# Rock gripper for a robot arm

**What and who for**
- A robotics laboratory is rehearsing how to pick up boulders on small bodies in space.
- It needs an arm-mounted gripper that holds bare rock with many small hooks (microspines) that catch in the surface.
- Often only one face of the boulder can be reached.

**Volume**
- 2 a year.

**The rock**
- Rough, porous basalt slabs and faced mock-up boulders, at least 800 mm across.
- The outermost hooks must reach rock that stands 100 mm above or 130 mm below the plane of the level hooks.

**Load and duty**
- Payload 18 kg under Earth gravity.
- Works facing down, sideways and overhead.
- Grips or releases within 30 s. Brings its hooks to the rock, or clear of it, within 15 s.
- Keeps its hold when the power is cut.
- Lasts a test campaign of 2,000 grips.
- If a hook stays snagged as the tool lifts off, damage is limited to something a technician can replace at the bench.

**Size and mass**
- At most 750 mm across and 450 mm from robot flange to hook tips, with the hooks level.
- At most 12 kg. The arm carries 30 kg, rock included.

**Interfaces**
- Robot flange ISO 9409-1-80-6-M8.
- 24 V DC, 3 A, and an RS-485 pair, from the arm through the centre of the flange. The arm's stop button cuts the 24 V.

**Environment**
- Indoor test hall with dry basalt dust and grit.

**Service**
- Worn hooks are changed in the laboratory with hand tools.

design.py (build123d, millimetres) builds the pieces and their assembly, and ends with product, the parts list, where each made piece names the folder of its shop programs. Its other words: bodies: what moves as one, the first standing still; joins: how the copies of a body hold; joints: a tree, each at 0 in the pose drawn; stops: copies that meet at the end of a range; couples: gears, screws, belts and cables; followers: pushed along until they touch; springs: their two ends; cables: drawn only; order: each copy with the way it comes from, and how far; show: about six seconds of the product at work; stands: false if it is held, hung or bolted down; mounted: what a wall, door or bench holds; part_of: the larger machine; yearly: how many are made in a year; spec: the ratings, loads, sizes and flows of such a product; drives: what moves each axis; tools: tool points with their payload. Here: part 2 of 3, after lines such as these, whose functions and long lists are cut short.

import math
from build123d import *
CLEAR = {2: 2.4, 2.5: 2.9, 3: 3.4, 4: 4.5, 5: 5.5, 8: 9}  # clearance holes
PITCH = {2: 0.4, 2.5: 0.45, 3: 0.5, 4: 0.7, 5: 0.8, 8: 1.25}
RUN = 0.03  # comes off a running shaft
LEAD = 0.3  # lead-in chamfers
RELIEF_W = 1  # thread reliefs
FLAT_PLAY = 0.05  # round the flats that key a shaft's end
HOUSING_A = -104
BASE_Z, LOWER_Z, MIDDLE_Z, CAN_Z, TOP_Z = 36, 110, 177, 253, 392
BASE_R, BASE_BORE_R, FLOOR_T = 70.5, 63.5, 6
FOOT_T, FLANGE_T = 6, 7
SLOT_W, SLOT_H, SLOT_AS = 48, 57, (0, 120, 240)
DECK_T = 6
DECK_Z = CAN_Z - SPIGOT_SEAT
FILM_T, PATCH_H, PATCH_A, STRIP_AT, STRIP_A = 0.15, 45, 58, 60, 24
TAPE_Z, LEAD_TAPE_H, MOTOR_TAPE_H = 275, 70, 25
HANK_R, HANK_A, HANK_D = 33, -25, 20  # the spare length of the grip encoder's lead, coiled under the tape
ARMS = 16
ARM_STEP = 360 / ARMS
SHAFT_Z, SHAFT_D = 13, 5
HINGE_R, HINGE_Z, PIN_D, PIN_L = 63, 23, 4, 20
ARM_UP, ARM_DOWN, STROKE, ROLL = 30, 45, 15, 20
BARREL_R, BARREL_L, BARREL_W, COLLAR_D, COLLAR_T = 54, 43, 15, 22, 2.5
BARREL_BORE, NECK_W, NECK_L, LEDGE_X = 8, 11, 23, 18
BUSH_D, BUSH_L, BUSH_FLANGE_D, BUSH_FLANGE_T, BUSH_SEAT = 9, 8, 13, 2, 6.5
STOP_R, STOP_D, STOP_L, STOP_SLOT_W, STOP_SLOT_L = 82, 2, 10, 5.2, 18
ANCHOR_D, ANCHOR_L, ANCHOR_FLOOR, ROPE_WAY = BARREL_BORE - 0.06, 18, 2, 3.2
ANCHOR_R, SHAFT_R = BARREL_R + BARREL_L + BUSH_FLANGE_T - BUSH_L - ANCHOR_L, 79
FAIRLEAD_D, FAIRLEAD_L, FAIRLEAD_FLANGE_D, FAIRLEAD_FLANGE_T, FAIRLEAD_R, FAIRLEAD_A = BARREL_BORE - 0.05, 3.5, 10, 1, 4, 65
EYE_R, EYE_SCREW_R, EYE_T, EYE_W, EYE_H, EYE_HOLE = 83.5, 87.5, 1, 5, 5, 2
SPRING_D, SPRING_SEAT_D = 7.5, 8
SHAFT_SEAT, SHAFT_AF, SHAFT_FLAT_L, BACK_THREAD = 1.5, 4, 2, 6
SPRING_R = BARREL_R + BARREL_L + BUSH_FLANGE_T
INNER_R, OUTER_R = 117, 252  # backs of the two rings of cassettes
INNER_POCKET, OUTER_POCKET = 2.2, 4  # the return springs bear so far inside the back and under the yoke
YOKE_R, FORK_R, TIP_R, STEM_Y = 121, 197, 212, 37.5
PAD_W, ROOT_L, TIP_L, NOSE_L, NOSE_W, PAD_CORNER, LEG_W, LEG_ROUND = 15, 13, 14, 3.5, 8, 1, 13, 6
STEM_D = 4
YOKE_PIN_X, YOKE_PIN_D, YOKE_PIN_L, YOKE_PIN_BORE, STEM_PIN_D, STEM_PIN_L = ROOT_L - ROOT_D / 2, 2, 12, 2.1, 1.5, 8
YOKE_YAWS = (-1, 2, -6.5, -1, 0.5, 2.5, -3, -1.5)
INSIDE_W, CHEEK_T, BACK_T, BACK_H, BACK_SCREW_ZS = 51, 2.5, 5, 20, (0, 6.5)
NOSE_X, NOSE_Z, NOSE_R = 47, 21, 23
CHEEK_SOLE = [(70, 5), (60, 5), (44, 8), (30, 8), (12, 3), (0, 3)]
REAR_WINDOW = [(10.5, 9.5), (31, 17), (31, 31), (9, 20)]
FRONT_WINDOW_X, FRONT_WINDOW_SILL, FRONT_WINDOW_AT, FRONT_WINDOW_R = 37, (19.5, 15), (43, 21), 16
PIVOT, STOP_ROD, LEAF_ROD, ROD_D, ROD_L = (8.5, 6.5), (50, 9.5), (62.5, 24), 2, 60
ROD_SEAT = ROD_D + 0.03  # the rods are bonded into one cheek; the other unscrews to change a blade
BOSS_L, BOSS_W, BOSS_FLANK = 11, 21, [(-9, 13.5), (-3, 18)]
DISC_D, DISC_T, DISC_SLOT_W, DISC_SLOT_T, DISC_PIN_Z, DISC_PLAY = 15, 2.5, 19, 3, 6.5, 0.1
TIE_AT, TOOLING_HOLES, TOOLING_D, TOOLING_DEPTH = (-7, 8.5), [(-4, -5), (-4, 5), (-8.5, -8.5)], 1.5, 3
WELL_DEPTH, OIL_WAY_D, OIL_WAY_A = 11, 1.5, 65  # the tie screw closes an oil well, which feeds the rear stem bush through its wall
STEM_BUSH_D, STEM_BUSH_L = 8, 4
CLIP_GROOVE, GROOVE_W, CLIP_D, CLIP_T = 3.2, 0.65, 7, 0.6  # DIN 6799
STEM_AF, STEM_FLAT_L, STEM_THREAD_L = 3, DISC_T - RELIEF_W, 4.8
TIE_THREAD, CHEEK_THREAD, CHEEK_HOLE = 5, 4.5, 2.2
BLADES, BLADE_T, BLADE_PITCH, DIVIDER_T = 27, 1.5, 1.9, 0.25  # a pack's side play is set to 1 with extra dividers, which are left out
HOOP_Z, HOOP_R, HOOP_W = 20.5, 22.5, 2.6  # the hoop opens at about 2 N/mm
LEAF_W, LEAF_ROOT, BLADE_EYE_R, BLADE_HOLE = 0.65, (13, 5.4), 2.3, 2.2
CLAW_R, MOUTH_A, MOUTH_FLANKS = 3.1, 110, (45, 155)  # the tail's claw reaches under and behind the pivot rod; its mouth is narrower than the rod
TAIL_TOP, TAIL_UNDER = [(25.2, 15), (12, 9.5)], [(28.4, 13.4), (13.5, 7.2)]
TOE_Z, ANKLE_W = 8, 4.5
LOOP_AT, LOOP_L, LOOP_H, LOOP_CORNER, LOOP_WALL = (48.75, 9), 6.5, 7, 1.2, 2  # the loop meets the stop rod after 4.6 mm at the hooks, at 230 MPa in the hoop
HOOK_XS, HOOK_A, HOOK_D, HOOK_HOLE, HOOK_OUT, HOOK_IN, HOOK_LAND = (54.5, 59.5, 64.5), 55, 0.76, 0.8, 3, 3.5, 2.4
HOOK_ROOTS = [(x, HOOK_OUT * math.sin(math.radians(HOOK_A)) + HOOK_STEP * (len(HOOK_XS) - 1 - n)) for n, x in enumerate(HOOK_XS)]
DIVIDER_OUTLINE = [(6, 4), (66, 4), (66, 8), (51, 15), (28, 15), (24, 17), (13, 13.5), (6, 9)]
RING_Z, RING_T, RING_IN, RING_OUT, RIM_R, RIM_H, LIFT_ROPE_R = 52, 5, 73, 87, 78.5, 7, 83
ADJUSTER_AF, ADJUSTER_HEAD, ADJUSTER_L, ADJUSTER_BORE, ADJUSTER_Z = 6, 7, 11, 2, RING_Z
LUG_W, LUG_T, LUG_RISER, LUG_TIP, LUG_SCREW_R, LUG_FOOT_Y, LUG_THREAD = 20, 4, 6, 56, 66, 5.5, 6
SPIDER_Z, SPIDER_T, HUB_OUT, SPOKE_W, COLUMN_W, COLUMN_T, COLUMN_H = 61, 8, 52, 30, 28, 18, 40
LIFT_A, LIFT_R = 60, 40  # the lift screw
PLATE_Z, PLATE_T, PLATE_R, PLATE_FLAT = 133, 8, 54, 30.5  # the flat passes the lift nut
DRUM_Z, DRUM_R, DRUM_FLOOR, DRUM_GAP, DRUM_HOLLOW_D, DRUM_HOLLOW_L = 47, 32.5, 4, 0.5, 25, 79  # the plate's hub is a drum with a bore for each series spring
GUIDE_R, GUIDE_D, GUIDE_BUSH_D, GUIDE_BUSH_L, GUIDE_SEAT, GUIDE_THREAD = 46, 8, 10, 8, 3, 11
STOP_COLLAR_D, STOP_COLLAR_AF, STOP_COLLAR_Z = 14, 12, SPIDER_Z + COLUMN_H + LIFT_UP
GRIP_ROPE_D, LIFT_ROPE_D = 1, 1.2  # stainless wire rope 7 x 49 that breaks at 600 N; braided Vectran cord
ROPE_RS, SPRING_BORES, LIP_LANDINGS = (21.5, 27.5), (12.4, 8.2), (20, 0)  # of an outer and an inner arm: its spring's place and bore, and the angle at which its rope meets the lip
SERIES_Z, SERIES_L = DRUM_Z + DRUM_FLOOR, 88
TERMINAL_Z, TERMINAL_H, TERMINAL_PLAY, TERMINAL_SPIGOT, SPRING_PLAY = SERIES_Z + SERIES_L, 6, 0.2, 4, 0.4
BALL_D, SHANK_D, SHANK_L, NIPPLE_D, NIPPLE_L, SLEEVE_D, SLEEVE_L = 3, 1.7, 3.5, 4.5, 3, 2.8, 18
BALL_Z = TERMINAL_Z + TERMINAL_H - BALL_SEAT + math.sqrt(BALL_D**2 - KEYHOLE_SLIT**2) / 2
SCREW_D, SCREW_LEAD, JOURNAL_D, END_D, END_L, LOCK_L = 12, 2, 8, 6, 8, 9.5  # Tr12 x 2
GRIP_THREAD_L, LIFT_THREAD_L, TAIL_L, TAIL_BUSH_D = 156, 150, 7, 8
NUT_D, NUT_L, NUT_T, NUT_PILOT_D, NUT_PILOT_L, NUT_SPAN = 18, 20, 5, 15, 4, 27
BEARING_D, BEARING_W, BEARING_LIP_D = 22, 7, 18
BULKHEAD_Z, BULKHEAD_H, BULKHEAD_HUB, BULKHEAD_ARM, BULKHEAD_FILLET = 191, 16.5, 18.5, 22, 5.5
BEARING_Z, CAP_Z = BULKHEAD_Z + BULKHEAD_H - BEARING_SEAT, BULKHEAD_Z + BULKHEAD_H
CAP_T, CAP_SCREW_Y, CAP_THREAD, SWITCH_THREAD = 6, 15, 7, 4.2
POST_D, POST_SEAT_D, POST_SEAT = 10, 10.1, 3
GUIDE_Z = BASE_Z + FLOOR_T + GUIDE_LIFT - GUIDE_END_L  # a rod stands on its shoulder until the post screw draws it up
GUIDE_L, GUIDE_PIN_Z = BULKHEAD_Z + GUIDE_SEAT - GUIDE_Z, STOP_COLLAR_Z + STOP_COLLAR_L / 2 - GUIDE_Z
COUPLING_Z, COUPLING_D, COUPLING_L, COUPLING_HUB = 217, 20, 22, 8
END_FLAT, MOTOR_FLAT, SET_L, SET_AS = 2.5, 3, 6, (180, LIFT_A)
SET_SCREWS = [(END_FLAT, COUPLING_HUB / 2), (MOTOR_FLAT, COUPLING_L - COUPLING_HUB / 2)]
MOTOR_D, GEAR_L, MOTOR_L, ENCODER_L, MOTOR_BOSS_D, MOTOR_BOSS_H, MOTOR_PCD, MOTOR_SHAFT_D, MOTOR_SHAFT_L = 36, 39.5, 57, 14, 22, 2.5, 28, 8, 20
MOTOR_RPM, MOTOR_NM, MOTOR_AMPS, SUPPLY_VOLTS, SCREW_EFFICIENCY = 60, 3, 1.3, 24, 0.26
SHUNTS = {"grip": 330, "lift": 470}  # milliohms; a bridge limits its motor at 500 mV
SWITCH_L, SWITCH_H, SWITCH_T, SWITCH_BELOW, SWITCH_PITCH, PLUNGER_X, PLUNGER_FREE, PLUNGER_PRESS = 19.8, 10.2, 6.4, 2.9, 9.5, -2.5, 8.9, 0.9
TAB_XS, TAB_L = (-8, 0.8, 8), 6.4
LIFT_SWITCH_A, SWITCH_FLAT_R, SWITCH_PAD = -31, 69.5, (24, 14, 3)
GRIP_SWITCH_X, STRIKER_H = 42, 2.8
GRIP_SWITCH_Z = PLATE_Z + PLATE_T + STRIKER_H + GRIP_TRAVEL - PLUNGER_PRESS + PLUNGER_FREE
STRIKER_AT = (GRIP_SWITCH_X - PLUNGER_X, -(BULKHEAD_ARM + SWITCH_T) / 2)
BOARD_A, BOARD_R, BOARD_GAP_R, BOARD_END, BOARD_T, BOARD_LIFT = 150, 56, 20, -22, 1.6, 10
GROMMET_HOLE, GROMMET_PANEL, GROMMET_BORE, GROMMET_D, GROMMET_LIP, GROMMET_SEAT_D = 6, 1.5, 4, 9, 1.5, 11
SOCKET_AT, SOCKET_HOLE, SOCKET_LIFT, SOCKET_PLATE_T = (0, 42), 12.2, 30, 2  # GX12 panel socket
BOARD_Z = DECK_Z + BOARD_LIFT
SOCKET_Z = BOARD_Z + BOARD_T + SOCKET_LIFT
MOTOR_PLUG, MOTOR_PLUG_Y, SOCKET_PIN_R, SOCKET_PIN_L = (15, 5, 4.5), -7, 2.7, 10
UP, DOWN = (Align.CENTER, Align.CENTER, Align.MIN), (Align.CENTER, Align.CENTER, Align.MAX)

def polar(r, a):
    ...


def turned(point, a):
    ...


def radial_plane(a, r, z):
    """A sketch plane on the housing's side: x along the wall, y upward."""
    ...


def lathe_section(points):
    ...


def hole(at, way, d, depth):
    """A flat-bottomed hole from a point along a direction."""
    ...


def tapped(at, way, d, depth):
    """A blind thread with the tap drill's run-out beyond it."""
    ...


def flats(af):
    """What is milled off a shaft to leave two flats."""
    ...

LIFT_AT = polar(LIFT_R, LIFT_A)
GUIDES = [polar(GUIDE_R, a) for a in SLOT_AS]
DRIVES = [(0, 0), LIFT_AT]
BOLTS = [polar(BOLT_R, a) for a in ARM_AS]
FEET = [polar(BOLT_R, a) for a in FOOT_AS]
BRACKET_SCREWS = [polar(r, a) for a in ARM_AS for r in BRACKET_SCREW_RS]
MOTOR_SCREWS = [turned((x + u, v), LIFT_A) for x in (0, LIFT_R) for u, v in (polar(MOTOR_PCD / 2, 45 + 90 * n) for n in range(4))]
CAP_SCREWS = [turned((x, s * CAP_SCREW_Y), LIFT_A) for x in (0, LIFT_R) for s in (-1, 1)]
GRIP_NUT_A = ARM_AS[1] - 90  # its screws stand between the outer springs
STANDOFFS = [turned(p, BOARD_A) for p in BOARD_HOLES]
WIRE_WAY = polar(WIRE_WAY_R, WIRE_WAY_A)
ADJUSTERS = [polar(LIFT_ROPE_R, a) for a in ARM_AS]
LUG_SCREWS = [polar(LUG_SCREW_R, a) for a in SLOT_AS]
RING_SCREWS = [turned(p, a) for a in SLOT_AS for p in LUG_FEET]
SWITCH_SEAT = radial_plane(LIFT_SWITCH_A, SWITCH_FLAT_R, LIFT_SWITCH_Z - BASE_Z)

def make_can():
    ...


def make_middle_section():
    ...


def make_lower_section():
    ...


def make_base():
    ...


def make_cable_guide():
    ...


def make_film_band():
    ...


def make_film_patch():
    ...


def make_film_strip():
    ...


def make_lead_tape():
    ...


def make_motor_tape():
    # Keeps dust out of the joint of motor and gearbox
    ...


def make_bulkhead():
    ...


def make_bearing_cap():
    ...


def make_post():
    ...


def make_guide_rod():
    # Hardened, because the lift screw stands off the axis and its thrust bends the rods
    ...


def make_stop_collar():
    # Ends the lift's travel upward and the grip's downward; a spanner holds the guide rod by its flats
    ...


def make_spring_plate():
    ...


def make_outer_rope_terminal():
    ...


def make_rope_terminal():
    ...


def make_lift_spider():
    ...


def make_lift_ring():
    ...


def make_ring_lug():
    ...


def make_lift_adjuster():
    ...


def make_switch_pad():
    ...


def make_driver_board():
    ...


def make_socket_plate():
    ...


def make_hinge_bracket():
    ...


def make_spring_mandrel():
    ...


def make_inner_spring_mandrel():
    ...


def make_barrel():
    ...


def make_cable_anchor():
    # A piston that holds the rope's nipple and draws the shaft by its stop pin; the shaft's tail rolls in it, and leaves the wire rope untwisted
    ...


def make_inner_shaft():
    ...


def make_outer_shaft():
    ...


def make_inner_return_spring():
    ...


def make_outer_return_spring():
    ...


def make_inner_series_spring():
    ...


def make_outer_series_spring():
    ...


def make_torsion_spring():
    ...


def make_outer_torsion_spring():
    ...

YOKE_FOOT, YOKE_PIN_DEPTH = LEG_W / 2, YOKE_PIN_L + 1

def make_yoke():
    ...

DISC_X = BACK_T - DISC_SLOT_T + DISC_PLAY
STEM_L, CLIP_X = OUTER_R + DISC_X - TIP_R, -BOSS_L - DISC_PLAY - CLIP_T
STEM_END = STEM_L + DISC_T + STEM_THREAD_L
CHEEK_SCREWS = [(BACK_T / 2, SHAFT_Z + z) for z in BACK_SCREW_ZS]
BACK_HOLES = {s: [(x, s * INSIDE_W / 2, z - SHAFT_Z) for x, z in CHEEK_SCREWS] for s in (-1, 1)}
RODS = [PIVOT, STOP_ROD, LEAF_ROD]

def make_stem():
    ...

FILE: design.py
def make_thrust_disc():
    with BuildPart() as disc:
        with BuildSketch():
            Circle(DISC_D / 2)
            with BuildLine() as swing:
                CenterArc((0, 0), DISC_PIN_Z, -ROLL, 2 * ROLL)
            SlotArc(swing.line.edge(), STOP_D, mode=Mode.SUBTRACT)
            with BuildSketch(mode=Mode.SUBTRACT):
                Circle(STEM_D / 2 + 2 * FLAT_PLAY)
                add(flats(STEM_AF + 4 * FLAT_PLAY), mode=Mode.SUBTRACT)
            Polygon(polar(DISC_PIN_Z - 0.7, 0), *[turned((x, s * STOP_D / 2), s * ROLL) for x, s in ((DISC_PIN_Z, -1), (DISC_D, -1), (DISC_D, 1), (DISC_PIN_Z, 1))], align=None, mode=Mode.SUBTRACT)
        extrude(amount=DISC_T)
    return disc.part


def cheek_screw_holes():
    return [tapped(p, (0, -s, 0), 2, CHEEK_THREAD) for s, places in BACK_HOLES.items() for p in places]


def shaft_seat():
    with BuildSketch() as pocket:
        RectangleRounded(SHAFT_D + FLAT_PLAY, SHAFT_AF + FLAT_PLAY, 1.05)
    return Plane.YZ * pocket.sketch


def make_inner_back():
    with BuildPart() as back:
        Box(BACK_T, INSIDE_W, BACK_H, align=(Align.MIN, Align.CENTER, Align.CENTER))
        add([hole((0, 0, 0), (1, 0, 0), d, depth) for d, depth in ((SPRING_SEAT_D, INNER_POCKET), (CLEAR[2.5], BACK_T))], mode=Mode.SUBTRACT)
        extrude(shaft_seat(), INNER_POCKET + SHAFT_SEAT, mode=Mode.SUBTRACT)
        add(cheek_screw_holes(), mode=Mode.SUBTRACT)
    return back.part


def outer_back_outline():
    with BuildSketch() as outline:
        with BuildLine():
            Polyline((-BOSS_L, 0), (-BOSS_L, BOSS_W / 2), BOSS_FLANK[0])
            ThreePointArc(*BOSS_FLANK, (0, INSIDE_W / 2))
            Polyline((0, INSIDE_W / 2), (BACK_T, INSIDE_W / 2), (BACK_T, 0))
            mirror(about=Plane.XZ)
        make_face()
    return outline.sketch


WELL_D, OIL_WAY = 2.5 - PITCH[2.5], (*polar(1, OIL_WAY_A), 0)
OIL_WAY_L = (TIE_AT[1] - STEM_BUSH_D / 2) / OIL_WAY[1]


def make_outer_back():
    with BuildPart() as back:
        extrude(outer_back_outline(), BACK_H / 2, both=True)
        with Locations((BACK_T, 0, 0)):
            Box(2 * DISC_SLOT_T, DISC_SLOT_W, BACK_H, mode=Mode.SUBTRACT)
        add([hole((BACK_T, 0, z), (-1, 0, 0), d, BACK_T + BOSS_L) for z, d in ((0, STEM_BUSH_D), (-DISC_PIN_Z, STOP_D))], mode=Mode.SUBTRACT)
        add([*cheek_screw_holes(), tapped((*TIE_AT, BACK_H / 2), (0, 0, -1), 2.5, TIE_THREAD)], mode=Mode.SUBTRACT)
        add([hole((*TIE_AT, BACK_H / 2), (0, 0, -1), WELL_D, WELL_DEPTH), hole((*TIE_AT, 0), -Vector(OIL_WAY), OIL_WAY_D, OIL_WAY_L + 1)], mode=Mode.SUBTRACT)
        with Locations(*[(*p, BACK_H / 2) for p in TOOLING_HOLES]):
            Hole(TOOLING_D / 2, TOOLING_DEPTH)
    return back.part


def cheek_outline():
    shoulder = (BACK_T - 1, SHAFT_Z + BACK_H / 2)
    reach = math.dist(shoulder, (NOSE_X, NOSE_Z))
    crest = 180 + math.degrees(math.atan2(NOSE_Z - shoulder[1], NOSE_X - shoulder[0]) - math.acos(NOSE_R / reach))
    with BuildSketch() as outline:
        with BuildLine():
            nose = CenterArc((NOSE_X, NOSE_Z), NOSE_R, 0, crest)
            Polyline(nose @ 0, *CHEEK_SOLE, (0, shoulder[1]), shoulder, nose @ 1)
        make_face()
        fillet(outline.vertices().filter_by(lambda v: v.Y < NOSE_Z - 1 and v.X > 1), 2)
        with BuildSketch(mode=Mode.SUBTRACT) as windows:
            with Locations(FRONT_WINDOW_AT):
                Circle(FRONT_WINDOW_R)
            Polygon((FRONT_WINDOW_X, FRONT_WINDOW_SILL[0]), (LEAF_ROD[0], FRONT_WINDOW_SILL[1]), (LEAF_ROD[0], 2 * NOSE_R), (FRONT_WINDOW_X, 2 * NOSE_R), align=None, mode=Mode.INTERSECT)
            Polygon(*REAR_WINDOW, align=None)
            fillet(windows.vertices().filter_by(lambda v: abs(v.Y - FRONT_WINDOW_AT[1]) > 0.01), 2)
        with Locations(*CHEEK_SCREWS):
            Circle(CHEEK_HOLE / 2, mode=Mode.SUBTRACT)
    return outline.sketch


def make_cheek():
    with BuildPart() as cheek:
        extrude(cheek_outline(), CHEEK_T)
        with Locations(*RODS):
            Hole(ROD_SEAT / 2)
    return cheek.part


HOOK_WAY = polar(1, HOOK_A)


def claw_mouth():
    """The pivot rod's hole, open upward."""
    lips = [Vector(PIVOT) + polar(BLADE_HOLE / 2, a) for a in (0, MOUTH_A)]
    flanks = [lip + polar(5 * CLAW_R, a) for lip, a in zip(lips, MOUTH_FLANKS)]
    with BuildSketch() as mouth:
        with BuildLine():
            Polyline(lips[0], *flanks, lips[1])
            CenterArc(PIVOT, BLADE_HOLE / 2, MOUTH_A, 360 - MOUTH_A)
        make_face()
    return mouth.sketch


def blade_outline():
    centre, land = Vector(NOSE_X, HOOP_Z), Vector(*polar(HOOK_LAND / 2, HOOK_A - 90))
    teeth = [Vector(root) + land * s for root in HOOK_ROOTS for s in (-1, 1)]
    leaf = (Vector(LEAF_ROD) - Vector(LEAF_ROOT))
    side = Vector(-leaf.Y, leaf.X).normalized() * LEAF_W / 2
    with BuildSketch() as outline:
        with BuildLine():
            outer = CenterArc(centre, HOOP_R, 0, 180)
            inner = CenterArc(centre, HOOP_R - HOOP_W, 0, 195)
            Polyline(outer @ 1, *TAIL_TOP, PIVOT, Vector(PIVOT) - side.normalized() * CLAW_R, Vector(LEAF_ROOT) - side,
                     Vector(LEAF_ROD) - side, Vector(LEAF_ROD) + side, Vector(LEAF_ROOT) + side + leaf.normalized(), *TAIL_UNDER[::-1], inner @ 1)
            front = (outer @ 0).X
            Polyline(inner @ 0, (front - ANKLE_W, TOE_Z + 1), (front - ANKLE_W - 1, TOE_Z), (LOOP_AT[0], TOE_Z), (LOOP_AT[0], teeth[0].Y), *teeth, (front, TOE_Z - 3), outer @ 0)
        make_face()
        with Locations(LOOP_AT):
            RectangleRounded(LOOP_L + 2 * LOOP_WALL, LOOP_H + 2 * LOOP_WALL, LOOP_CORNER + LOOP_WALL)
            RectangleRounded(LOOP_L, LOOP_H, LOOP_CORNER, mode=Mode.SUBTRACT)
        with Locations(LEAF_ROD):
            Circle(BLADE_EYE_R)
            Circle(BLADE_HOLE / 2, mode=Mode.SUBTRACT)
        with Locations(PIVOT):
            Circle(CLAW_R)
        add(claw_mouth(), mode=Mode.SUBTRACT)
    return outline.sketch


def make_blade():
    with BuildPart() as blade:
        extrude(blade_outline(), BLADE_T, dir=(0, 0, 1))
        add([hole((*root, BLADE_T / 2), (*HOOK_WAY, 0), HOOK_HOLE, HOOK_IN) for root in HOOK_ROOTS], mode=Mode.SUBTRACT)
    return blade.part


def make_divider():
    with BuildPart() as divider:
        with BuildSketch():
            Polygon(*DIVIDER_OUTLINE, align=None)
            with Locations(STOP_ROD):
                Circle(BLADE_HOLE / 2, mode=Mode.SUBTRACT)
            add(claw_mouth(), mode=Mode.SUBTRACT)
        extrude(amount=DIVIDER_T)
    return divider.part


# Bought parts; bushes and spring pins are drawn as pressed in, without their oversize


def make_hook():
    # The point of a size 6 fish hook, cut short; its bend is left straight
    with BuildPart() as hook:
        revolve(lathe_section([(0, -HOOK_OUT), (HOOK_D / 2, -1), (HOOK_D / 2, HOOK_IN), (0, HOOK_IN)]))
    return hook.part


def cap_screw(d, length):
    head, key = {2: (3.8, 1.5), 3: (5.5, 2.5), 4: (7, 3), 5: (8.5, 4)}[d]
    with BuildPart() as screw:
        Cylinder(head / 2, d, align=UP)
        Cylinder(d / 2, length, align=DOWN)
        with BuildSketch(Plane.XY.offset(d)):
            RegularPolygon(key / 2, 6, major_radius=False)
        extrude(amount=-0.55 * d, mode=Mode.SUBTRACT)
    return screw.part


def button_screw(d, length):
    head, high, key = {2.5: (4.7, 1.4, 1.5), 3: (5.7, 1.65, 2)}[d]
    with BuildPart() as screw:
        revolve(lathe_section([(0, -length), (d / 2, -length), (d / 2, 0), (head / 2, 0), (head / 2, 0.2 * high), (0.4 * head, 0.65 * high), (0.23 * head, high), (0, high)]))
        with BuildSketch(Plane.XY.offset(high)):
            RegularPolygon(key / 2, 6, major_radius=False)
        extrude(amount=-0.6 * high, mode=Mode.SUBTRACT)
    return screw.part


def make_striker_screw():
    with BuildPart() as screw:
        with BuildSketch():
            RegularPolygon(7 / 2, 6, major_radius=False)
        extrude(amount=STRIKER_H)
        Cylinder(4 / 2, 8, align=DOWN)
    return screw.part


def set_screw(d, length):
    with BuildPart() as screw:
        Cylinder(d / 2, length, align=DOWN)
        chamfer(screw.edges().group_by(Axis.Z)[0], 0.12 * d)
        with BuildSketch():
            RegularPolygon(d / 4, 6, major_radius=False)
        extrude(amount=-d / 2, mode=Mode.SUBTRACT)
    return screw.part


def nut(d, af, high):
    with BuildPart() as hexagon:
        with BuildSketch():
            RegularPolygon(af / 2, 6, major_radius=False)
            Circle(d / 2, mode=Mode.SUBTRACT)
        extrude(amount=high)
    return hexagon.part


def lock_nut(d, af, hexagon, high):
    with BuildPart() as body:
        add(nut(d, af, hexagon))
        Cylinder(0.47 * af, high, align=UP)
        Hole(d / 2)
    return body.part


def spring_pin(d, length):
    wall = d / 5
    with BuildPart() as pin:
        Cylinder(d / 2, length, align=UP)
        chamfer(pin.edges().filter_by(GeomType.CIRCLE), wall / 2)
        Hole(d / 2 - wall)
        with Locations((0, -d / 2)):
            Box(0.12 * d, d, length, align=UP, mode=Mode.SUBTRACT)
    return pin.part


def make_grommet():
    with BuildPart() as grommet:
        with Locations((0, 0, -GROMMET_LIP), (0, 0, GROMMET_PANEL)):
            Cylinder(GROMMET_D / 2, GROMMET_LIP, align=UP)
        fillet(grommet.edges().filter_by(GeomType.CIRCLE), 0.4 * GROMMET_LIP)
        Cylinder(GROMMET_HOLE / 2, GROMMET_PANEL, align=UP)
        Hole(GROMMET_BORE / 2)
    return grommet.part


def dowel(d, length):
    with BuildPart() as pin:
        Cylinder(d / 2, length, align=UP)
        chamfer(pin.edges().filter_by(GeomType.CIRCLE), d / 10)
    return pin.part


def bush(bore, outside, length):
    with BuildPart() as sleeve:
        Cylinder(outside / 2, length, align=UP)
        chamfer(sleeve.edges().filter_by(GeomType.CIRCLE), 0.2)
        Hole(bore / 2)
    return sleeve.part


def make_front_bush():
    with BuildPart() as sleeve:
        Cylinder(BUSH_D / 2, BUSH_L - BUSH_FLANGE_T, align=DOWN)
        chamfer(sleeve.edges().group_by(Axis.Z)[0], LEAD)
        Cylinder(BUSH_FLANGE_D / 2, BUSH_FLANGE_T, align=UP)
        Hole(SHAFT_D / 2)
    return sleeve.part


def make_stem_clip():
    with BuildPart() as clip:
        with BuildSketch():
            Circle(CLIP_D / 2)
            Circle(CLIP_GROOVE / 2, mode=Mode.SUBTRACT)
            Rectangle(CLIP_D, 2.7, align=(Align.MIN, Align.CENTER), mode=Mode.SUBTRACT)
        extrude(amount=CLIP_T)
    return clip.part


def make_rope_eye():
    reach = EYE_SCREW_R - EYE_R + EYE_T / 2
    with BuildPart() as eye:
        with BuildSketch():
            Circle(3)
            Rectangle(reach, EYE_W, align=(Align.MAX, Align.CENTER))
            Circle(3.2 / 2, mode=Mode.SUBTRACT)
        extrude(amount=EYE_T)
        with BuildSketch(Plane.YZ.offset(-reach)), Locations((0, EYE_H - EYE_W / 2)):
            Rectangle(EYE_W, EYE_H - EYE_W / 2, align=(Align.CENTER, Align.MAX))
            Circle(EYE_W / 2)
            Circle(EYE_HOLE / 2, mode=Mode.SUBTRACT)
        extrude(amount=EYE_T)
    return eye.part


def make_fairlead():
    r, rim, throat = FAIRLEAD_D / 2, FAIRLEAD_FLANGE_D / 2, ROPE_WAY / 2
    with BuildPart() as eyelet:
        with BuildSketch(Plane.XZ):
            with BuildLine():
                flare = CenterArc((throat + FAIRLEAD_R, polar(FAIRLEAD_R, FAIRLEAD_A)[1] - FAIRLEAD_FLANGE_T), FAIRLEAD_R, 180, FAIRLEAD_A)
                Polyline(flare @ 1, (rim, -FAIRLEAD_FLANGE_T), (rim, 0), (r, 0), (r, FAIRLEAD_L - LEAD), (r - LEAD, FAIRLEAD_L), (throat + LEAD, FAIRLEAD_L), (throat, FAIRLEAD_L - LEAD), flare @ 0)
            make_face()
        revolve()
    return eyelet.part


def make_rope_ball():
    with BuildPart() as ball:
        Sphere(BALL_D / 2)
        Cylinder(SHANK_D / 2, SHANK_L, align=DOWN)
        Hole(GRIP_ROPE_D / 2)
    return ball.part


def lead_screw(thread, tail):
    # The trapezoidal thread is drawn plain
    top = 2 * BEARING_W + LOCK_L
    with BuildPart() as screw:
        Cylinder(SCREW_D / 2, thread, align=DOWN)
        Cylinder(JOURNAL_D / 2, top, align=UP)
        Cylinder(END_D / 2, top + END_L, align=UP)
        if tail:
            Cylinder((END_D - RUN) / 2, thread + tail, align=DOWN)
        chamfer(screw.edges().group_by(Axis.Z)[0] + screw.edges().group_by(Axis.Z)[-1], 0.5)
        with Locations((END_FLAT + END_D / 2, 0, top + END_L)):
            Box(END_D, END_D, END_L - 1, align=DOWN, mode=Mode.SUBTRACT)
    return screw.part


def make_lead_nut():
    with BuildPart() as body:
        with BuildSketch():
            SlotOverall(NUT_SPAN + 9, NUT_D, rotation=90)
            with GridLocations(0, NUT_SPAN, 1, 2):
                Circle(CLEAR[4] / 2, mode=Mode.SUBTRACT)
        extrude(amount=NUT_T)
        Cylinder(NUT_D / 2 - 0.5, NUT_L, align=UP)
        Cylinder(NUT_PILOT_D / 2 - 0.03, NUT_PILOT_L, align=DOWN)
        Hole(SCREW_D / 2 + 0.05)
    return body.part


def make_coupling():
    # Both hubs and the sliding disc as one body
    with BuildPart() as coupling:
        Cylinder(COUPLING_D / 2, COUPLING_L, align=UP)
        Hole(END_D / 2)
        with Locations((0, 0, COUPLING_L)):
            Hole(MOTOR_SHAFT_D / 2, COUPLING_L / 2 + 0.2)
        with BuildSketch(*[Plane.XY.offset(z) for z in (COUPLING_HUB, COUPLING_L - COUPLING_HUB - 1)]):
            Circle(COUPLING_D / 2)
            Circle(COUPLING_D / 2 - 2, mode=Mode.SUBTRACT)
        extrude(amount=1, mode=Mode.SUBTRACT)
        add([hole((0, 0, z), (1, 0, 0), 4, COUPLING_D) for flat, z in SET_SCREWS], mode=Mode.SUBTRACT)
    return coupling.part


def make_gearbox():
    with BuildPart() as box:
        Cylinder(MOTOR_D / 2, GEAR_L, align=DOWN)
        chamfer(box.edges().filter_by(GeomType.CIRCLE), 0.4)
        Cylinder(MOTOR_BOSS_D / 2, MOTOR_BOSS_H, align=UP)
        with PolarLocations(MOTOR_PCD / 2, 4, 45):
            Hole(3 / 2, 7)
        Cylinder(MOTOR_SHAFT_D / 2 + 0.1, 14, mode=Mode.SUBTRACT)
    return box.part


def make_motor():
    with BuildPart() as motor:
        with Locations((0, 0, -GEAR_L)):
            Cylinder(MOTOR_D / 2 - 0.1, MOTOR_L, align=DOWN)
            fillet(motor.edges().group_by(Axis.Z)[0], 1)
            Cylinder(0.45 * MOTOR_D, MOTOR_L + ENCODER_L, align=DOWN)
        with Locations((0, MOTOR_PLUG_Y, -GEAR_L - MOTOR_L - ENCODER_L)):
            Box(*MOTOR_PLUG, align=DOWN)
    return motor.part


def make_motor_shaft():
    with BuildPart() as shaft:
        with Locations((0, 0, -7)):
            Cylinder(MOTOR_SHAFT_D / 2, MOTOR_SHAFT_L + 7, align=UP)
        chamfer(shaft.edges().group_by(Axis.Z)[-1], 0.4)
        with Locations((MOTOR_FLAT + MOTOR_SHAFT_D / 2, 0, MOTOR_SHAFT_L)):
            Box(MOTOR_SHAFT_D, MOTOR_SHAFT_D, 15, align=DOWN, mode=Mode.SUBTRACT)
    return shaft.part


def make_switch_case():
    top = SWITCH_H - SWITCH_BELOW
    with BuildPart() as case:
        with Locations((0, top - SWITCH_H / 2, 0)):
            Box(SWITCH_L, SWITCH_H, SWITCH_T, align=UP)
        chamfer(case.edges().filter_by(Axis.Z), 0.4)
        with GridLocations(SWITCH_PITCH, 0, 2, 1):
            Hole(2.35 / 2)
        add(hole((PLUNGER_X, top, SWITCH_T / 2), (0, -1, 0), 2.1, 2.2), mode=Mode.SUBTRACT)
        with BuildSketch(Plane.XY.offset(SWITCH_T - 1.2)), Locations((0, top - SWITCH_H / 2)):
            Rectangle(SWITCH_L, SWITCH_H)
            Rectangle(SWITCH_L - 0.4, SWITCH_H - 0.4, mode=Mode.SUBTRACT)
        extrude(amount=0.15, mode=Mode.SUBTRACT)  # joint of case and cover
    return case.part


def make_switch_tabs():
    with BuildPart() as tabs:
        with Locations(*[(x, -SWITCH_BELOW - TAB_L / 2, SWITCH_T / 2) for x in TAB_XS]):
            Box(0.5, TAB_L, 3.2)
        with Locations(*[Location((x, -SWITCH_BELOW - TAB_L + 2.2, SWITCH_T / 2), (0, 90, 0)) for x in TAB_XS]):
            Cylinder(0.8, 2, mode=Mode.SUBTRACT)
    return tabs.part


def make_switch_plunger():
    with BuildPart() as plunger:
        add(hole((PLUNGER_X, PLUNGER_FREE, SWITCH_T / 2), (0, -1, 0), 2, 2.8))
        fillet(plunger.edges().group_by(Axis.Y)[-1], 0.4)
    return plunger.part


def standoff(length):
    af, undercut = 5.5, 1.5 * PITCH[3]
    with BuildPart() as post:
        Cylinder(0.59 * af, length, align=UP)
        chamfer(post.edges().filter_by(GeomType.CIRCLE), 0.08 * af)
        with BuildSketch():
            RegularPolygon(af / 2, 6, major_radius=False, rotation=30)
        extrude(amount=length, mode=Mode.INTERSECT)
        with Locations((0, 0, length)):
            Hole(3 / 2, 6)
        Cylinder(3 / 2 - 0.65 * PITCH[3], undercut, align=DOWN)
        with Locations((0, 0, -undercut)):
            Cylinder(3 / 2, 6 - undercut, align=DOWN)
        chamfer(post.edges().group_by(Axis.Z)[0], 0.6 * PITCH[3])
    return post.part


def make_socket():
    with BuildPart() as socket:
        revolve(lathe_section([(0, -6.5), (6, -6.5), (6, -2), (7.5, -2), (7.5, 0), (6, 0), (6, 9.5), (4.8, 9.5), (4.8, 1), (0, 1)]))
        with Locations((0, 4.8, 1)):
            Box(2.2, 1.2, 9, align=UP, mode=Mode.SUBTRACT)
        with Locations((0, 0, -SOCKET_PIN_L)), PolarLocations(SOCKET_PIN_R, 4, 45):
            Cylinder(0.5, 18, align=UP)
    return socket.part


# Places

OUTWARD, INWARD, OVER, UPRIGHT = Rot(0, 90, 0), Rot(0, -90, 0), Rot(180, 0, 0), Rot(90, 0, 0)
HOUSING = Rot(0, 0, HOUSING_A)
STATIONS = [Rot(0, 0, ARM_STEP * k) for k in range(ARMS)]
OUTER_ARMS, INNER_ARMS = range(0, ARMS, 2), range(1, ARMS, 2)
STEMS = [(k, s * STEM_Y) for k in OUTER_ARMS for s in (-1, 1)]
SWIVEL_R = YOKE_R + YOKE_PIN_X
SWIVELS = [STATIONS[k] * Pos(SWIVEL_R, 0, 0) * Rot(0, 0, yaw) for k, yaw in zip(OUTER_ARMS, YOKE_YAWS)]
OUTER_CASSETTES = [SWIVELS[k // 2] * Pos(OUTER_R - SWIVEL_R, y, 0) for k, y in STEMS]
INNER_CASSETTES = [STATIONS[k] * Pos(INNER_R, 0, 0) for k in INNER_ARMS]
CASSETTES = OUTER_CASSETTES + INNER_CASSETTES
BLADE_YS = [(n - (BLADES - 1) / 2) * BLADE_PITCH for n in range(BLADES)]
DIVIDER_YS = [y + BLADE_PITCH / 2 for y in BLADE_YS[:-1]]
MOTORS = [HOUSING * Pos(*p, DECK_Z) * Rot(0, 0, a) * OVER for p, a in zip(DRIVES, (LIFT_A + 180, LIFT_A))]
SPINDLES = [HOUSING * Pos(*p, 0) * Rot(0, 0, a) for p, a in zip(DRIVES, SET_AS)]
NUTS = [HOUSING * Pos(0, 0, DRUM_Z - NUT_T) * Rot(0, 0, GRIP_NUT_A), HOUSING * Pos(*LIFT_AT, SPIDER_Z + SPIDER_T) * Rot(0, 0, LIFT_A)]
PAD = HOUSING * Pos(0, 0, BASE_Z) * SWITCH_SEAT.location * Rot(0, 0, 180)

SWITCHES = [HOUSING * radial_plane(-90, BULKHEAD_ARM / 2, GRIP_SWITCH_Z).location * Pos(GRIP_SWITCH_X, 0, 0) * Rot(0, 0, 180), PAD * Pos(0, 0, SWITCH_PAD[2])]
PIN_END = Pos(HINGE_R, PIN_L - NECK_W / 2, HINGE_Z) * UPRIGHT
GUIDE_RODS = [HOUSING * Pos(*p, 0) * Rot(0, 0, LIFT_A + 90) for p in GUIDES]
BOARD = HOUSING * Rot(0, 0, BOARD_A)


def housed(places, z):
    return [HOUSING * Pos(*p, z) for p in places]


def on_shaft(arms, r):
    return [STATIONS[k] * Pos(r, 0, SHAFT_Z) for k in arms]


def on_stem(x, z=0):
    return [c * Pos(x, 0, SHAFT_Z + z) for c in OUTER_CASSETTES]


def copies(piece, places, turn=Location()):
    return [piece.moved(place * turn) for place in places]


if __name__ == "__main__":
    every = range(ARMS)
    assembly = Compound(children=[
        HOUSING * Pos(0, 0, BASE_Z) * make_base(),  # Base-1
        HOUSING * Pos(0, 0, LOWER_Z) * make_lower_section(),  # Lower section-1
        HOUSING * Pos(0, 0, MIDDLE_Z) * make_middle_section(),  # Middle section-1
        HOUSING * Pos(0, 0, CAN_Z) * make_can(),  # Can-1
        *copies(cap_screw(3, 12), housed(FEET, LOWER_Z + FOOT_T) + housed(BOLTS, MIDDLE_Z + FLANGE_T)),  # Flange screw
        *copies(cap_screw(4, 12), housed(BOLTS, CAN_Z + FOOT_T)),  # Can screw
        HOUSING * Pos(0, 0, MIDDLE_Z + FLANGE_T) * make_film_band(),  # Film band-1
        *copies(make_film_patch(), [HOUSING * Pos(0, 0, MIDDLE_Z - FLANGE_T - PATCH_H) * Rot(0, 0, a - PATCH_A / 2) for a in SLOT_AS]),  # Film patch
        HOUSING * Pos(0, 0, LOWER_Z + FOOT_T) * Rot(0, 0, STRIP_AT - STRIP_A / 2) * make_film_strip(),  # Film strip-1
        Pos(0, 0, BASE_Z) * make_cable_guide(),  # Cable guide-1
        *copies(bush(END_D, TAIL_BUSH_D, FLOOR_T), housed([LIFT_AT], BASE_Z)),  # Tail bush
        *copies(make_guide_rod(), GUIDE_RODS, Pos(0, 0, GUIDE_Z)),  # Guide rod
        *copies(make_stop_collar(), GUIDE_RODS, Pos(0, 0, STOP_COLLAR_Z)),  # Stop collar
        *copies(spring_pin(STOP_D, STOP_COLLAR_AF), GUIDE_RODS, Pos(-STOP_COLLAR_AF / 2, 0, GUIDE_Z + GUIDE_PIN_Z) * OUTWARD),  # Collar pin
        HOUSING * Pos(0, 0, BULKHEAD_Z) * make_bulkhead(),  # Bulkhead-1
        *copies(make_post(), housed(GUIDES, CAP_Z - POST_SEAT)),  # Post
        *copies(cap_screw(5, 65), housed(GUIDES, DECK_Z)),  # Post screw
        *copies(bush(JOURNAL_D, 12.5, BEARING_W), housed(DRIVES, BEARING_Z) + housed(DRIVES, BEARING_Z + BEARING_W)),  # Bearing inner ring
        *copies(bush(17.5, BEARING_D, BEARING_W), housed(DRIVES, BEARING_Z) + housed(DRIVES, BEARING_Z + BEARING_W)),  # Bearing outer ring
        HOUSING * Rot(0, 0, LIFT_A) * Pos(LIFT_R / 2, 0, CAP_Z) * make_bearing_cap(),  # Bearing cap-1
        *copies(cap_screw(3, 12), housed(CAP_SCREWS, CAP_Z + CAP_T)),  # Cap screw
        *copies(lock_nut(JOURNAL_D, 13, 6.8, 9.2), housed(DRIVES, BEARING_Z + 2 * BEARING_W)),  # Bearing nut
        SPINDLES[0] * Pos(0, 0, BEARING_Z) * lead_screw(GRIP_THREAD_L, 0),  # Grip screw-1
        SPINDLES[1] * Pos(0, 0, BEARING_Z) * lead_screw(LIFT_THREAD_L, TAIL_L),  # Lift screw-1
        NUTS[0] * make_lead_nut(),  # Grip nut-1
        NUTS[1] * make_lead_nut(),  # Lift nut-1
        *copies(cap_screw(4, 12), [n * Pos(0, s * NUT_SPAN / 2, 0) for n in (NUTS[0] * OVER, NUTS[1] * Pos(0, 0, NUT_T)) for s in (-1, 1)]),  # Nut screw
        *copies(make_coupling(), SPINDLES, Pos(0, 0, COUPLING_Z)),  # Coupling
        *copies(set_screw(4, SET_L), [s * Pos(flat + SET_L, 0, COUPLING_Z + z) for s in SPINDLES for flat, z in SET_SCREWS], OUTWARD),  # Set screw
        *copies(make_gearbox(), MOTORS),  # Gearbox
        *copies(make_motor(), MOTORS),  # Motor
        *copies(make_motor_shaft(), SPINDLES, Pos(0, 0, DECK_Z) * OVER),  # Motor shaft
        *copies(cap_screw(3, 12), housed(MOTOR_SCREWS, DECK_Z - DECK_T), OVER),  # Motor screw
        HOUSING * Pos(0, 0, TAPE_Z) * Rot(0, 0, HANK_A) * make_lead_tape(),  # Lead tape-1
        HOUSING * Pos(*LIFT_AT, TAPE_Z) * make_motor_tape(),  # Motor tape-1
        HOUSING * Pos(0, 0, PLATE_Z) * make_spring_plate(),  # Spring plate-1
        *copies(bush(GUIDE_D, GUIDE_BUSH_D, GUIDE_BUSH_L), housed(GUIDES, PLATE_Z) + housed(GUIDES, SPIDER_Z) + housed(GUIDES, SPIDER_Z + COLUMN_H - GUIDE_BUSH_L)),  # Guide bush
        *copies(make_striker_screw(), housed([STRIKER_AT], PLATE_Z + PLATE_T)),  # Striker screw
        *copies(make_outer_series_spring(), STATIONS[::2], Pos(ROPE_RS[0], 0, SERIES_Z)),  # Outer series spring
        *copies(make_inner_series_spring(), STATIONS[1::2], Pos(ROPE_RS[1], 0, SERIES_Z)),  # Inner series spring
        *copies(make_outer_rope_terminal(), STATIONS[::2], Pos(ROPE_RS[0], 0, TERMINAL_Z)),  # Outer rope terminal
        *copies(make_rope_terminal(), STATIONS[1::2], Pos(ROPE_RS[1], 0, TERMINAL_Z)),  # Rope terminal
        *copies(make_rope_ball(), [STATIONS[k] * Pos(ROPE_RS[k % 2], 0, BALL_Z) for k in every]),  # Rope ball
        HOUSING * Pos(0, 0, SPIDER_Z) * make_lift_spider(),  # Lift spider-1
        HOUSING * Pos(0, 0, RING_Z) * make_lift_ring(),  # Lift ring-1
        *copies(make_ring_lug(), [HOUSING * Rot(0, 0, a) for a in SLOT_AS], Pos(LUG_SCREW_R, 0, SPIDER_Z + SPIDER_T)),  # Ring lug
        *copies(cap_screw(3, 10), housed(LUG_SCREWS, SPIDER_Z + SPIDER_T + LUG_T)),  # Lug screw
        *copies(button_screw(3, 12), housed(RING_SCREWS, RING_Z), OVER),  # Ring screw
        *copies(make_lift_adjuster(), STATIONS, Pos(LIFT_ROPE_R, 0, ADJUSTER_Z + ADJUSTER_L) * Rot(0, 0, 30)),  # Lift adjuster
        *copies(nut(4, 7, 2), STATIONS, Pos(LIFT_ROPE_R, 0, RING_Z + RING_T) * Rot(0, 0, 30)),  # Adjuster nut
        *copies(bush(LIFT_ROPE_D, SLEEVE_D, SLEEVE_L), STATIONS, Pos(LIFT_ROPE_R, 0, ADJUSTER_Z + ADJUSTER_L + ADJUSTER_HEAD)),  # Rope stop
        *copies(make_hinge_bracket(), STATIONS, Pos(HINGE_R, 0, HINGE_Z)),  # Hinge bracket
        *copies(cap_screw(3, 10), housed(BRACKET_SCREWS, BASE_Z + FLOOR_T)),  # Bracket screw
        *copies(dowel(PIN_D, PIN_L), STATIONS, PIN_END),  # Hinge pin
        *copies(make_spring_mandrel(), STATIONS[::2], PIN_END),  # Spring mandrel
        *copies(make_inner_spring_mandrel(), STATIONS[1::2], PIN_END),  # Inner spring mandrel
        *copies(make_outer_torsion_spring(), STATIONS[::2], Pos(HINGE_R, 0, HINGE_Z)),  # Outer torsion spring
        *copies(make_torsion_spring(), STATIONS[1::2], Pos(HINGE_R, 0, HINGE_Z)),  # Torsion spring
        *copies(make_barrel(), on_shaft(every, BARREL_R)),  # Barrel
        *copies(make_front_bush(), on_shaft(every, BARREL_R + BARREL_L), OUTWARD),  # Front bush
        *copies(make_fairlead(), on_shaft(every, BARREL_R), OUTWARD),  # Fairlead
        *copies(make_rope_eye(), on_shaft(every, EYE_SCREW_R), Pos(0, 0, BARREL_W / 2)),  # Rope eye
        *copies(button_screw(3, 4), on_shaft(every, EYE_SCREW_R), Pos(0, 0, BARREL_W / 2 + EYE_T)),  # Eye screw
        *copies(make_outer_shaft(), on_shaft(OUTER_ARMS, SHAFT_R), OUTWARD),  # Outer shaft
        *copies(make_inner_shaft(), on_shaft(INNER_ARMS, SHAFT_R), OUTWARD),  # Inner shaft
        *copies(spring_pin(STOP_D, STOP_L), on_shaft(every, STOP_R), Pos(0, STOP_L / 2, 0) * UPRIGHT * Rot(0, 0, 90)),  # Stop pin
        *copies(make_cable_anchor(), on_shaft(every, ANCHOR_R), OUTWARD),  # Cable anchor
        *copies(bush(GRIP_ROPE_D, NIPPLE_D, NIPPLE_L), on_shaft(every, ANCHOR_R + ANCHOR_FLOOR), OUTWARD),  # Rope nipple
        *copies(make_outer_return_spring(), on_shaft(OUTER_ARMS, SPRING_R), OUTWARD),  # Outer return spring
        *copies(make_inner_return_spring(), on_shaft(INNER_ARMS, SPRING_R), OUTWARD),  # Inner return spring
        *copies(make_yoke(), SWIVELS, Pos(-YOKE_PIN_X, 0, SHAFT_Z)),  # Yoke
        *copies(spring_pin(YOKE_PIN_D, YOKE_PIN_L), SWIVELS, Pos(0, 0, SHAFT_Z - YOKE_FOOT)),  # Yoke pin
        *copies(make_stem(), on_stem(TIP_R - OUTER_R), OUTWARD),  # Stem
        *copies(spring_pin(STEM_PIN_D, STEM_PIN_L), on_stem(TIP_R + TIP_L / 2 - OUTER_R), Pos(0, STEM_PIN_L / 2, 0) * UPRIGHT),  # Stem pin
        *copies(make_stem_clip(), on_stem(CLIP_X), OUTWARD),  # Stem clip
        *copies(make_thrust_disc(), on_stem(DISC_X), OUTWARD),  # Thrust disc
        *copies(lock_nut(3, 5.5, 2.4, 4), on_stem(DISC_X + DISC_T), OUTWARD),  # Disc nut
        *copies(make_outer_back(), on_stem(0)),  # Outer back
        *copies(bush(STEM_D, STEM_BUSH_D, STEM_BUSH_L), on_stem(-BOSS_L) + on_stem(BACK_T - DISC_SLOT_T - STEM_BUSH_L), OUTWARD),  # Stem bush
        *copies(spring_pin(STOP_D, STOP_L), on_stem(DISC_X + DISC_T, -DISC_PIN_Z), INWARD),  # Roll stop pin
        *copies(button_screw(2.5, 4), on_stem(0, BACK_H / 2), Pos(*TIE_AT, 0)),  # Tie screw
        *copies(make_inner_back(), on_shaft(INNER_ARMS, INNER_R)),  # Inner back
        *copies(button_screw(2.5, 6), on_shaft(INNER_ARMS, INNER_R + BACK_T), OUTWARD),  # Back screw
        *copies(make_cheek(), [c * Pos(0, y, 0) for c in CASSETTES for y in (-INSIDE_W / 2, INSIDE_W / 2 + CHEEK_T)], UPRIGHT),  # Cheek
        *copies(cap_screw(2, 6), [c * Pos(x, s * (INSIDE_W / 2 + CHEEK_T), z) * Rot(-90 * s, 0, 0) for c in CASSETTES for s in (-1, 1) for x, z in CHEEK_SCREWS]),  # Cheek screw
        *copies(dowel(ROD_D, ROD_L), [c * Pos(x, ROD_L / 2, z) for c in CASSETTES for x, z in RODS], UPRIGHT),  # Cross rod
        *copies(make_blade(), [c * Pos(0, y + BLADE_T / 2, 0) for c in CASSETTES for y in BLADE_YS], UPRIGHT),  # Blade
        *copies(make_divider(), [c * Pos(0, y + DIVIDER_T / 2, 0) for c in CASSETTES for y in DIVIDER_YS], UPRIGHT),  # Divider
        *copies(make_hook(), [c * Pos(x, y, z) for c in CASSETTES for y in BLADE_YS for x, z in HOOK_ROOTS], Rot(0, 90 - HOOK_A, 0)),  # Hook
        PAD * make_switch_pad(),  # Switch pad-1
        *copies(make_switch_case(), SWITCHES),  # Limit switch
        *copies(make_switch_plunger(), SWITCHES),  # Switch plunger
        *copies(make_switch_tabs(), SWITCHES),  # Switch terminals
        *copies(cap_screw(2, 10), [SWITCHES[0] * Pos(s * SWITCH_PITCH / 2, 0, SWITCH_T) for s in (-1, 1)]),  # Grip switch screw
        *copies(cap_screw(2, 14), [SWITCHES[1] * Pos(s * SWITCH_PITCH / 2, 0, SWITCH_T) for s in (-1, 1)]),  # Lift switch screw
        HOUSING * Pos(*WIRE_WAY, DECK_Z - DECK_T) * make_grommet(),  # Grommet-1
        *copies(standoff(BOARD_LIFT), housed(STANDOFFS, DECK_Z)),  # Board standoff
        BOARD * Pos(0, 0, BOARD_Z) * make_driver_board(),  # Driver board-1
        *copies(standoff(SOCKET_LIFT), housed(STANDOFFS[2:], BOARD_Z + BOARD_T)),  # Socket standoff
        *copies(cap_screw(3, 6), housed(STANDOFFS[:2], BOARD_Z + BOARD_T) + housed(STANDOFFS[2:], SOCKET_Z + SOCKET_PLATE_T)),  # Board screw
        BOARD * Pos(*SOCKET_AT, SOCKET_Z) * make_socket_plate(),  # Socket plate-1
        BOARD * Pos(*SOCKET_AT, SOCKET_Z) * make_socket(),  # Socket-1
        BOARD * Pos(*SOCKET_AT, SOCKET_Z + SOCKET_PLATE_T) * nut(12, 14, 2),  # Socket nut-1
    ])


# The product

def one(piece, index):
    return f"{piece}-{index + 1}"


def several(piece, count, group=0):
    return [one(piece, count * group + n) for n in range(count)]


def ringed(piece, k):
    """The copy on arm k of a piece that the inner and the outer arms each have their own of."""
    return one(f"{'Inner' if k % 2 else 'Outer'} {piece}", k // 2)


def arm_point(k, *point):
    return turned(point, ARM_STEP * k)


def housing_point(r, a, z):
    return (*polar(r, a + HOUSING_A), z)


def place_point(place, *point):
    return tuple((place * Pos(*point)).position)


def place_way(place, *way):
    return tuple((place * Pos(*way)).position - place.position)


def level_ways(place):
    """Outward, inward, left and right."""
    return [place_way(place, *way, 0) for way in ((1, 0), (-1, 0), (0, 1), (0, -1))]


def made(name, material, finish, **more):
    return {name: {"folder": name.lower().replace(" ", "_"), "material": material, "finish": finish, **more}}


def bought(name, sold_as, finish="steel", **more):
    return {name: {"bought": sold_as, "finish": finish, **more}}


def thread(male, d, start, end, pitch=None):
    return {"male": male, "d": d, "pitch": pitch or PITCH[d], "from": start, "to": end}


def put(names, way=None, travel=0, **more):
    names = [names] if isinstance(names, str) else list(names)
    return {"put": names, **({"from": way, "travel": travel} if way else {}), **more}


def group(name, *steps):
    return {"group": name, "steps": list(steps)}


ALUMINIUM, ALLOY, STAINLESS, BRIGHT = "aluminium 6061-T6", "aluminium 7075-T6", "stainless steel 303", "aluminium"
SHAFT_STEEL, BEARING_BRONZE, BRASS, ACETAL = "stainless steel 420", "phosphor bronze", "brass C360", "acetal (POM)"
BLUE, TEAL, ROPE = "#5b86c9 paint", "#2f7f8c paint", "#b9ad8c plastic"
GEAR_MOTOR = "planetary gear motor 36 mm, 24 V, 60 rpm, 3 N m, encoder"
MICROSWITCH = "subminiature microswitch 20 x 10 x 6.4, 5 A 250 V, solder"
BEARING = "angular contact ball bearing 708, 8 x 22 x 7"
GRIP_SET, LIFT_SET = (f"lead screw and bronze nut Tr12 x 2, thread {length} long, ends machined" for length in (GRIP_THREAD_L, LIFT_THREAD_L))
SOCKET = "GX aviation connector, 12 mm panel socket, 4 pins, 125 V, 5 A"
LOCK_THREAD = [thread(True, JOURNAL_D, (0, 0, 2 * BEARING_W - 0.5), (0, 0, 2 * BEARING_W + LOCK_L), 1)]
BRONZE = dict(finish="bronze", material="sintered bronze SINT-A50, oil-soaked")
COMPOSITE = dict(finish="tin-plated steel", material="mild steel strip with sintered bronze and PTFE lining")
LARGE_PIN, SMALL_PIN = "slotted spring pin ISO 8752 2 x {}, heavy duty, 2.82 kN", "slotted spring pin ISO 8752 1.5 x 8, heavy duty, 1.58 kN"
SPRUNG = dict(finish="oiled spring steel", material="spring steel", flexible=True)
FILM = dict(finish="#d9820f clear plastic", material="polyimide", flexible=True)

pieces = {
    **made("Base", ALUMINIUM, BRIGHT), **made("Lower section", ALUMINIUM, BRIGHT), **made("Middle section", ALUMINIUM, BRIGHT), **made("Can", ALUMINIUM, BRIGHT),
    **made("Cable guide", ALUMINIUM, "grey anodised aluminium"), **made("Guide rod", SHAFT_STEEL, "stainless steel"), **made("Bulkhead", ALUMINIUM, BRIGHT),
    **made("Post", ALUMINIUM, BRIGHT), **made("Bearing cap", ALUMINIUM, BRIGHT), **made("Stop collar", ALUMINIUM, BRIGHT),
    **made("Spring plate", ALUMINIUM, "grey anodised aluminium"), **made("Outer rope terminal", BRASS, "brass"), **made("Rope terminal", BRASS, "brass"),
    **made("Outer series spring", "spring steel", "steel"), **made("Inner series spring", "spring steel", "steel"),
    **made("Lift spider", ALUMINIUM, BRIGHT), **made("Ring lug", ALUMINIUM, BRIGHT),
    **made("Lift ring", ALUMINIUM, BRIGHT, threads=[thread(False, 4, (*p, 0), (*p, RING_T)) for p in ADJUSTERS]),
    **made("Lift adjuster", STAINLESS, "stainless steel", threads=[thread(True, 4, (0, 0, -RELIEF_W), (0, 0, -ADJUSTER_L))]),
    **made("Hinge bracket", ALLOY, BRIGHT), **made("Barrel", ALLOY, "#b4b2b4 anodised aluminium"), **made("Spring mandrel", ACETAL, "black plastic"),
    **made("Torsion spring", "spring steel", "oiled spring steel"), **made("Outer torsion spring", "spring steel", "oiled spring steel"),
    **made("Outer shaft", SHAFT_STEEL, "stainless steel"), **made("Inner shaft", SHAFT_STEEL, "stainless steel"), **made("Cable anchor", BEARING_BRONZE, "bronze"),
    **made("Outer return spring", "spring steel", "steel"), **made("Inner return spring", "spring steel", "steel"),
    **made("Yoke", ALLOY, BRIGHT),
    **made("Stem", SHAFT_STEEL, "stainless steel", threads=[thread(True, 3, (0, 0, STEM_END - STEM_THREAD_L), (0, 0, STEM_END))]),
    **made("Thrust disc", "brass C260", "brass"),
    **made("Outer back", ALUMINIUM, BRIGHT), **made("Inner back", ALUMINIUM, BRIGHT), **made("Cheek", ALUMINIUM, BRIGHT),
    **made("Blade", ALLOY, "#2c2b2f anodised aluminium"), **made("Divider", "PTFE", "#a99c88 plastic"),
    **made("Switch pad", "phenolic laminate", "#c8901a plastic"), **made("Driver board", "FR4", "dark green"), **made("Socket plate", ALUMINIUM, BRIGHT),
    **made("Inner spring mandrel", ACETAL, "black plastic"),
    **bought("Hook", "fish hook point, size 6, cut to 6.5 mm", material="hardened carbon steel", grams=0.02),
    **bought("Film band", "polyimide adhesive tape, 62 mm wide", grams=5, **FILM), **bought("Film patch", "polyimide adhesive tape, 45 mm wide", grams=0.6, **FILM),
    **bought("Film strip", "polyimide adhesive tape, 12 mm wide", grams=0.06, **FILM), **bought("Can screw", "ISO4762 M4x12", BLUE),
    **bought("Lead tape", "polyimide adhesive tape, 70 mm wide", grams=2.3, **FILM | {"finish": "#6b4e0c plastic"}),
    **bought("Motor tape", "polyimide adhesive tape, 25 mm wide", grams=0.6, **FILM),
    **bought("Flange screw", "ISO4762 M3x12", BLUE), **bought("Motor screw", "ISO4762 M3x12"), **bought("Post screw", "ISO4762 M5x65"), **bought("Cap screw", "ISO4762 M3x12"),
    **bought("Nut screw", "ISO4762 M4x12"), **bought("Striker screw", "ISO4017 M4x8"), **bought("Lug screw", "ISO4762 M3x10", BLUE), **bought("Ring screw", "ISO7380 M3x12"),
    **bought("Bracket screw", "ISO4762 M3x10"), **bought("Eye screw", "ISO7380 M3x4"), **bought("Back screw", "ISO7380 M2.5x6"),
    **bought("Tie screw", "ISO7380 M2.5x4"), **bought("Cheek screw", "ISO4762 M2x6", TEAL),
    **bought("Grip switch screw", "ISO4762 M2x10"), **bought("Lift switch screw", "ISO4762 M2x14"), **bought("Board screw", "ISO4762 M3x6"),
    **bought("Bearing nut", "ISO10511 M8x1"), **bought("Adjuster nut", "ISO4035 M4"), **bought("Disc nut", "ISO10511 M3"),
    **bought("Hinge pin", "ISO2338 4x20"), **bought("Cross rod", "hardened and ground steel pin 2 x 60", material="hardened steel", grams=1.5), **bought("Stem clip", "DIN6799 3.2"),
    **bought("Stop pin", LARGE_PIN.format(STOP_L), grams=0.15, **SPRUNG), **bought("Roll stop pin", LARGE_PIN.format(STOP_L), grams=0.15, **SPRUNG),
    **bought("Yoke pin", LARGE_PIN.format(YOKE_PIN_L), grams=0.12, **SPRUNG), **bought("Collar pin", LARGE_PIN.format(STOP_COLLAR_AF), grams=0.18, **SPRUNG),
    **bought("Stem pin", SMALL_PIN, grams=0.07, **SPRUNG),
    **bought("Grommet", "rubber grommet for a 6 mm hole, 6 x 4, 1.5 mm panel", "black rubber", material="rubber", grams=0.2, flexible=True),
    **bought("Front bush", "flanged sintered bush 5 x 9 x 8, flange 13 x 2", grams=3.2, **BRONZE),
    **bought("Fairlead", "flanged ceramic guide eyelet, polished, 3.2 x 8 x 4.5, flange 10", "white plastic", material="alumina ceramic", grams=0.7),
    **bought("Stem bush", "sintered bronze bush 4 x 8 x 4", grams=1, **BRONZE),
    **bought("Guide bush", "wrapped composite bush 8 x 10 x 8", grams=1.7, **COMPOSITE), **bought("Tail bush", "wrapped composite bush 6 x 8 x 6", grams=1, **COMPOSITE),
    **bought("Bearing inner ring", BEARING, material="bearing steel", grams=4), **bought("Bearing outer ring", BEARING, material="bearing steel", grams=8),
    **bought("Grip screw", GRIP_SET, material="stainless steel", grams=128, threads=LOCK_THREAD), **bought("Grip nut", GRIP_SET, "bronze", material="bronze", grams=36),
    **bought("Lift screw", LIFT_SET, material="stainless steel", grams=125, threads=LOCK_THREAD), **bought("Lift nut", LIFT_SET, "bronze", material="bronze", grams=36),
    **bought("Coupling", "all-steel Oldham coupling 20 x 22, bores 6 and 8, 7.7 N m", material="steel", grams=37,
             threads=[thread(False, 4, (flat + 1, 0, z), (COUPLING_D / 2, 0, z)) for flat, z in SET_SCREWS]),
    **bought("Set screw", "ISO4026 M4x6"), **bought("Rope ball", "single-shank swage ball 3 mm for 1 mm wire rope", material="stainless steel", grams=0.12),
    **bought("Gearbox", GEAR_MOTOR, material="steel and zinc", grams=182,
             threads=[thread(False, 3, (*polar(MOTOR_PCD / 2, a), 0), (*polar(MOTOR_PCD / 2, a), -7)) for a in range(45, 360, 90)]),
    **bought("Motor", GEAR_MOTOR, "grey zinc steel", material="zinc steel", grams=227), **bought("Motor shaft", GEAR_MOTOR, material="steel C45", grams=11),
    **bought("Rope eye", "right-angle eye lug M3, 2 mm eye", material="stainless steel", grams=0.4),
    **bought("Rope stop", "crimp stop sleeve for 1.2 mm rope, 2.8 x 18", material="stainless steel", grams=0.7),
    **bought("Rope nipple", "swage stop for 1 mm wire rope, 4.5 x 3", material="stainless steel", grams=0.35),
    **bought("Limit switch", MICROSWITCH, "black plastic", material="pbt", grams=1.3), **bought("Switch terminals", MICROSWITCH, "silver-plated", material="brass", grams=0.28),
    **bought("Switch plunger", MICROSWITCH, "red plastic", material="pbt", grams=0.02),
    **{name: {"bought": f"male-female hexagon standoff M3 x {length} + 6, 5.5 across flats, brass", "finish": "brass", "material": "brass", "grams": 0.22 * length,
              "threads": [thread(True, 3, (0, 0, -0.75), (0, 0, -6)), thread(False, 3, (0, 0, length), (0, 0, length - 6))]}
       for name, length in (("Board standoff", BOARD_LIFT), ("Socket standoff", SOCKET_LIFT))},
    **bought("Socket", SOCKET, "nickel", material="zinc alloy, nickel plated", grams=6.2, threads=[thread(True, 12, (0, 0, 0), (0, 0, 9.5), 1)]),
    **bought("Socket nut", "panel nut M12 x 1, 14 across flats", "nickel", material="brass, nickel plated", grams=1, threads=[thread(False, 12, (0, 0, 0), (0, 0, 2), 1)]),
}

Z, DOWN_Z = (0, 0, 1), (0, 0, -1)
HOOKS = BLADES * len(HOOK_XS)
PAYLOAD_KG, INNER_SHARE = 18, 2 / 3
SHARES = [(1 - INNER_SHARE) / len(OUTER_CASSETTES)] * len(OUTER_CASSETTES) + [INNER_SHARE / len(INNER_CASSETTES)] * len(INNER_CASSETTES)
THRUST = round(2 * math.pi * MOTOR_NM * SCREW_EFFICIENCY / SCREW_LEAD * 1000, -1)
LIFT_THRUST = round(THRUST * 500 / SHUNTS["lift"] / MOTOR_AMPS, -2)
bodies, joins, joints, stops, couples, followers, springs, cables, order = {"frame": ["Base-1"]}, [], [], [], [], [], [], [], []

# Two gear motors turn two self-locking screws: one raises the spring plate, the other the lift ring.
# With friction, a level outer arm drags with 85 N at the start of its stroke and 44 N at the end, an inner one with 50 and 28 N; fully down, with 70% of that or more.
# The arms hang on free hinges: under the payload the housing stands 20 to 30 mm off flat rock, and the inner cassettes carry two thirds.
# Hooks that hold up to 20 degrees off the rock then bear 215 to 260 N if they catch within 5 mm, and 175 to 215 N if after 10 mm.
# Raising all arms takes 1,100 N, and weight and payload on taut lift ropes 1,800 N; the lift's current limit stalls it at 2,000 N.
# A snagged arm parts its lift rope at the knot, at about 600 N; an outer shaft would yield at its swivel pin at 840 N, with 70 N on its hooks.
# Screws that have no lock nut are set with medium thread lock.
bodies["spring plate"] = ["Spring plate-1", "Grip nut-1", "Striker screw-1", *several("Nut screw", 2), *several("Guide bush", 3), *[ringed("series spring", k) for k in range(ARMS)]]
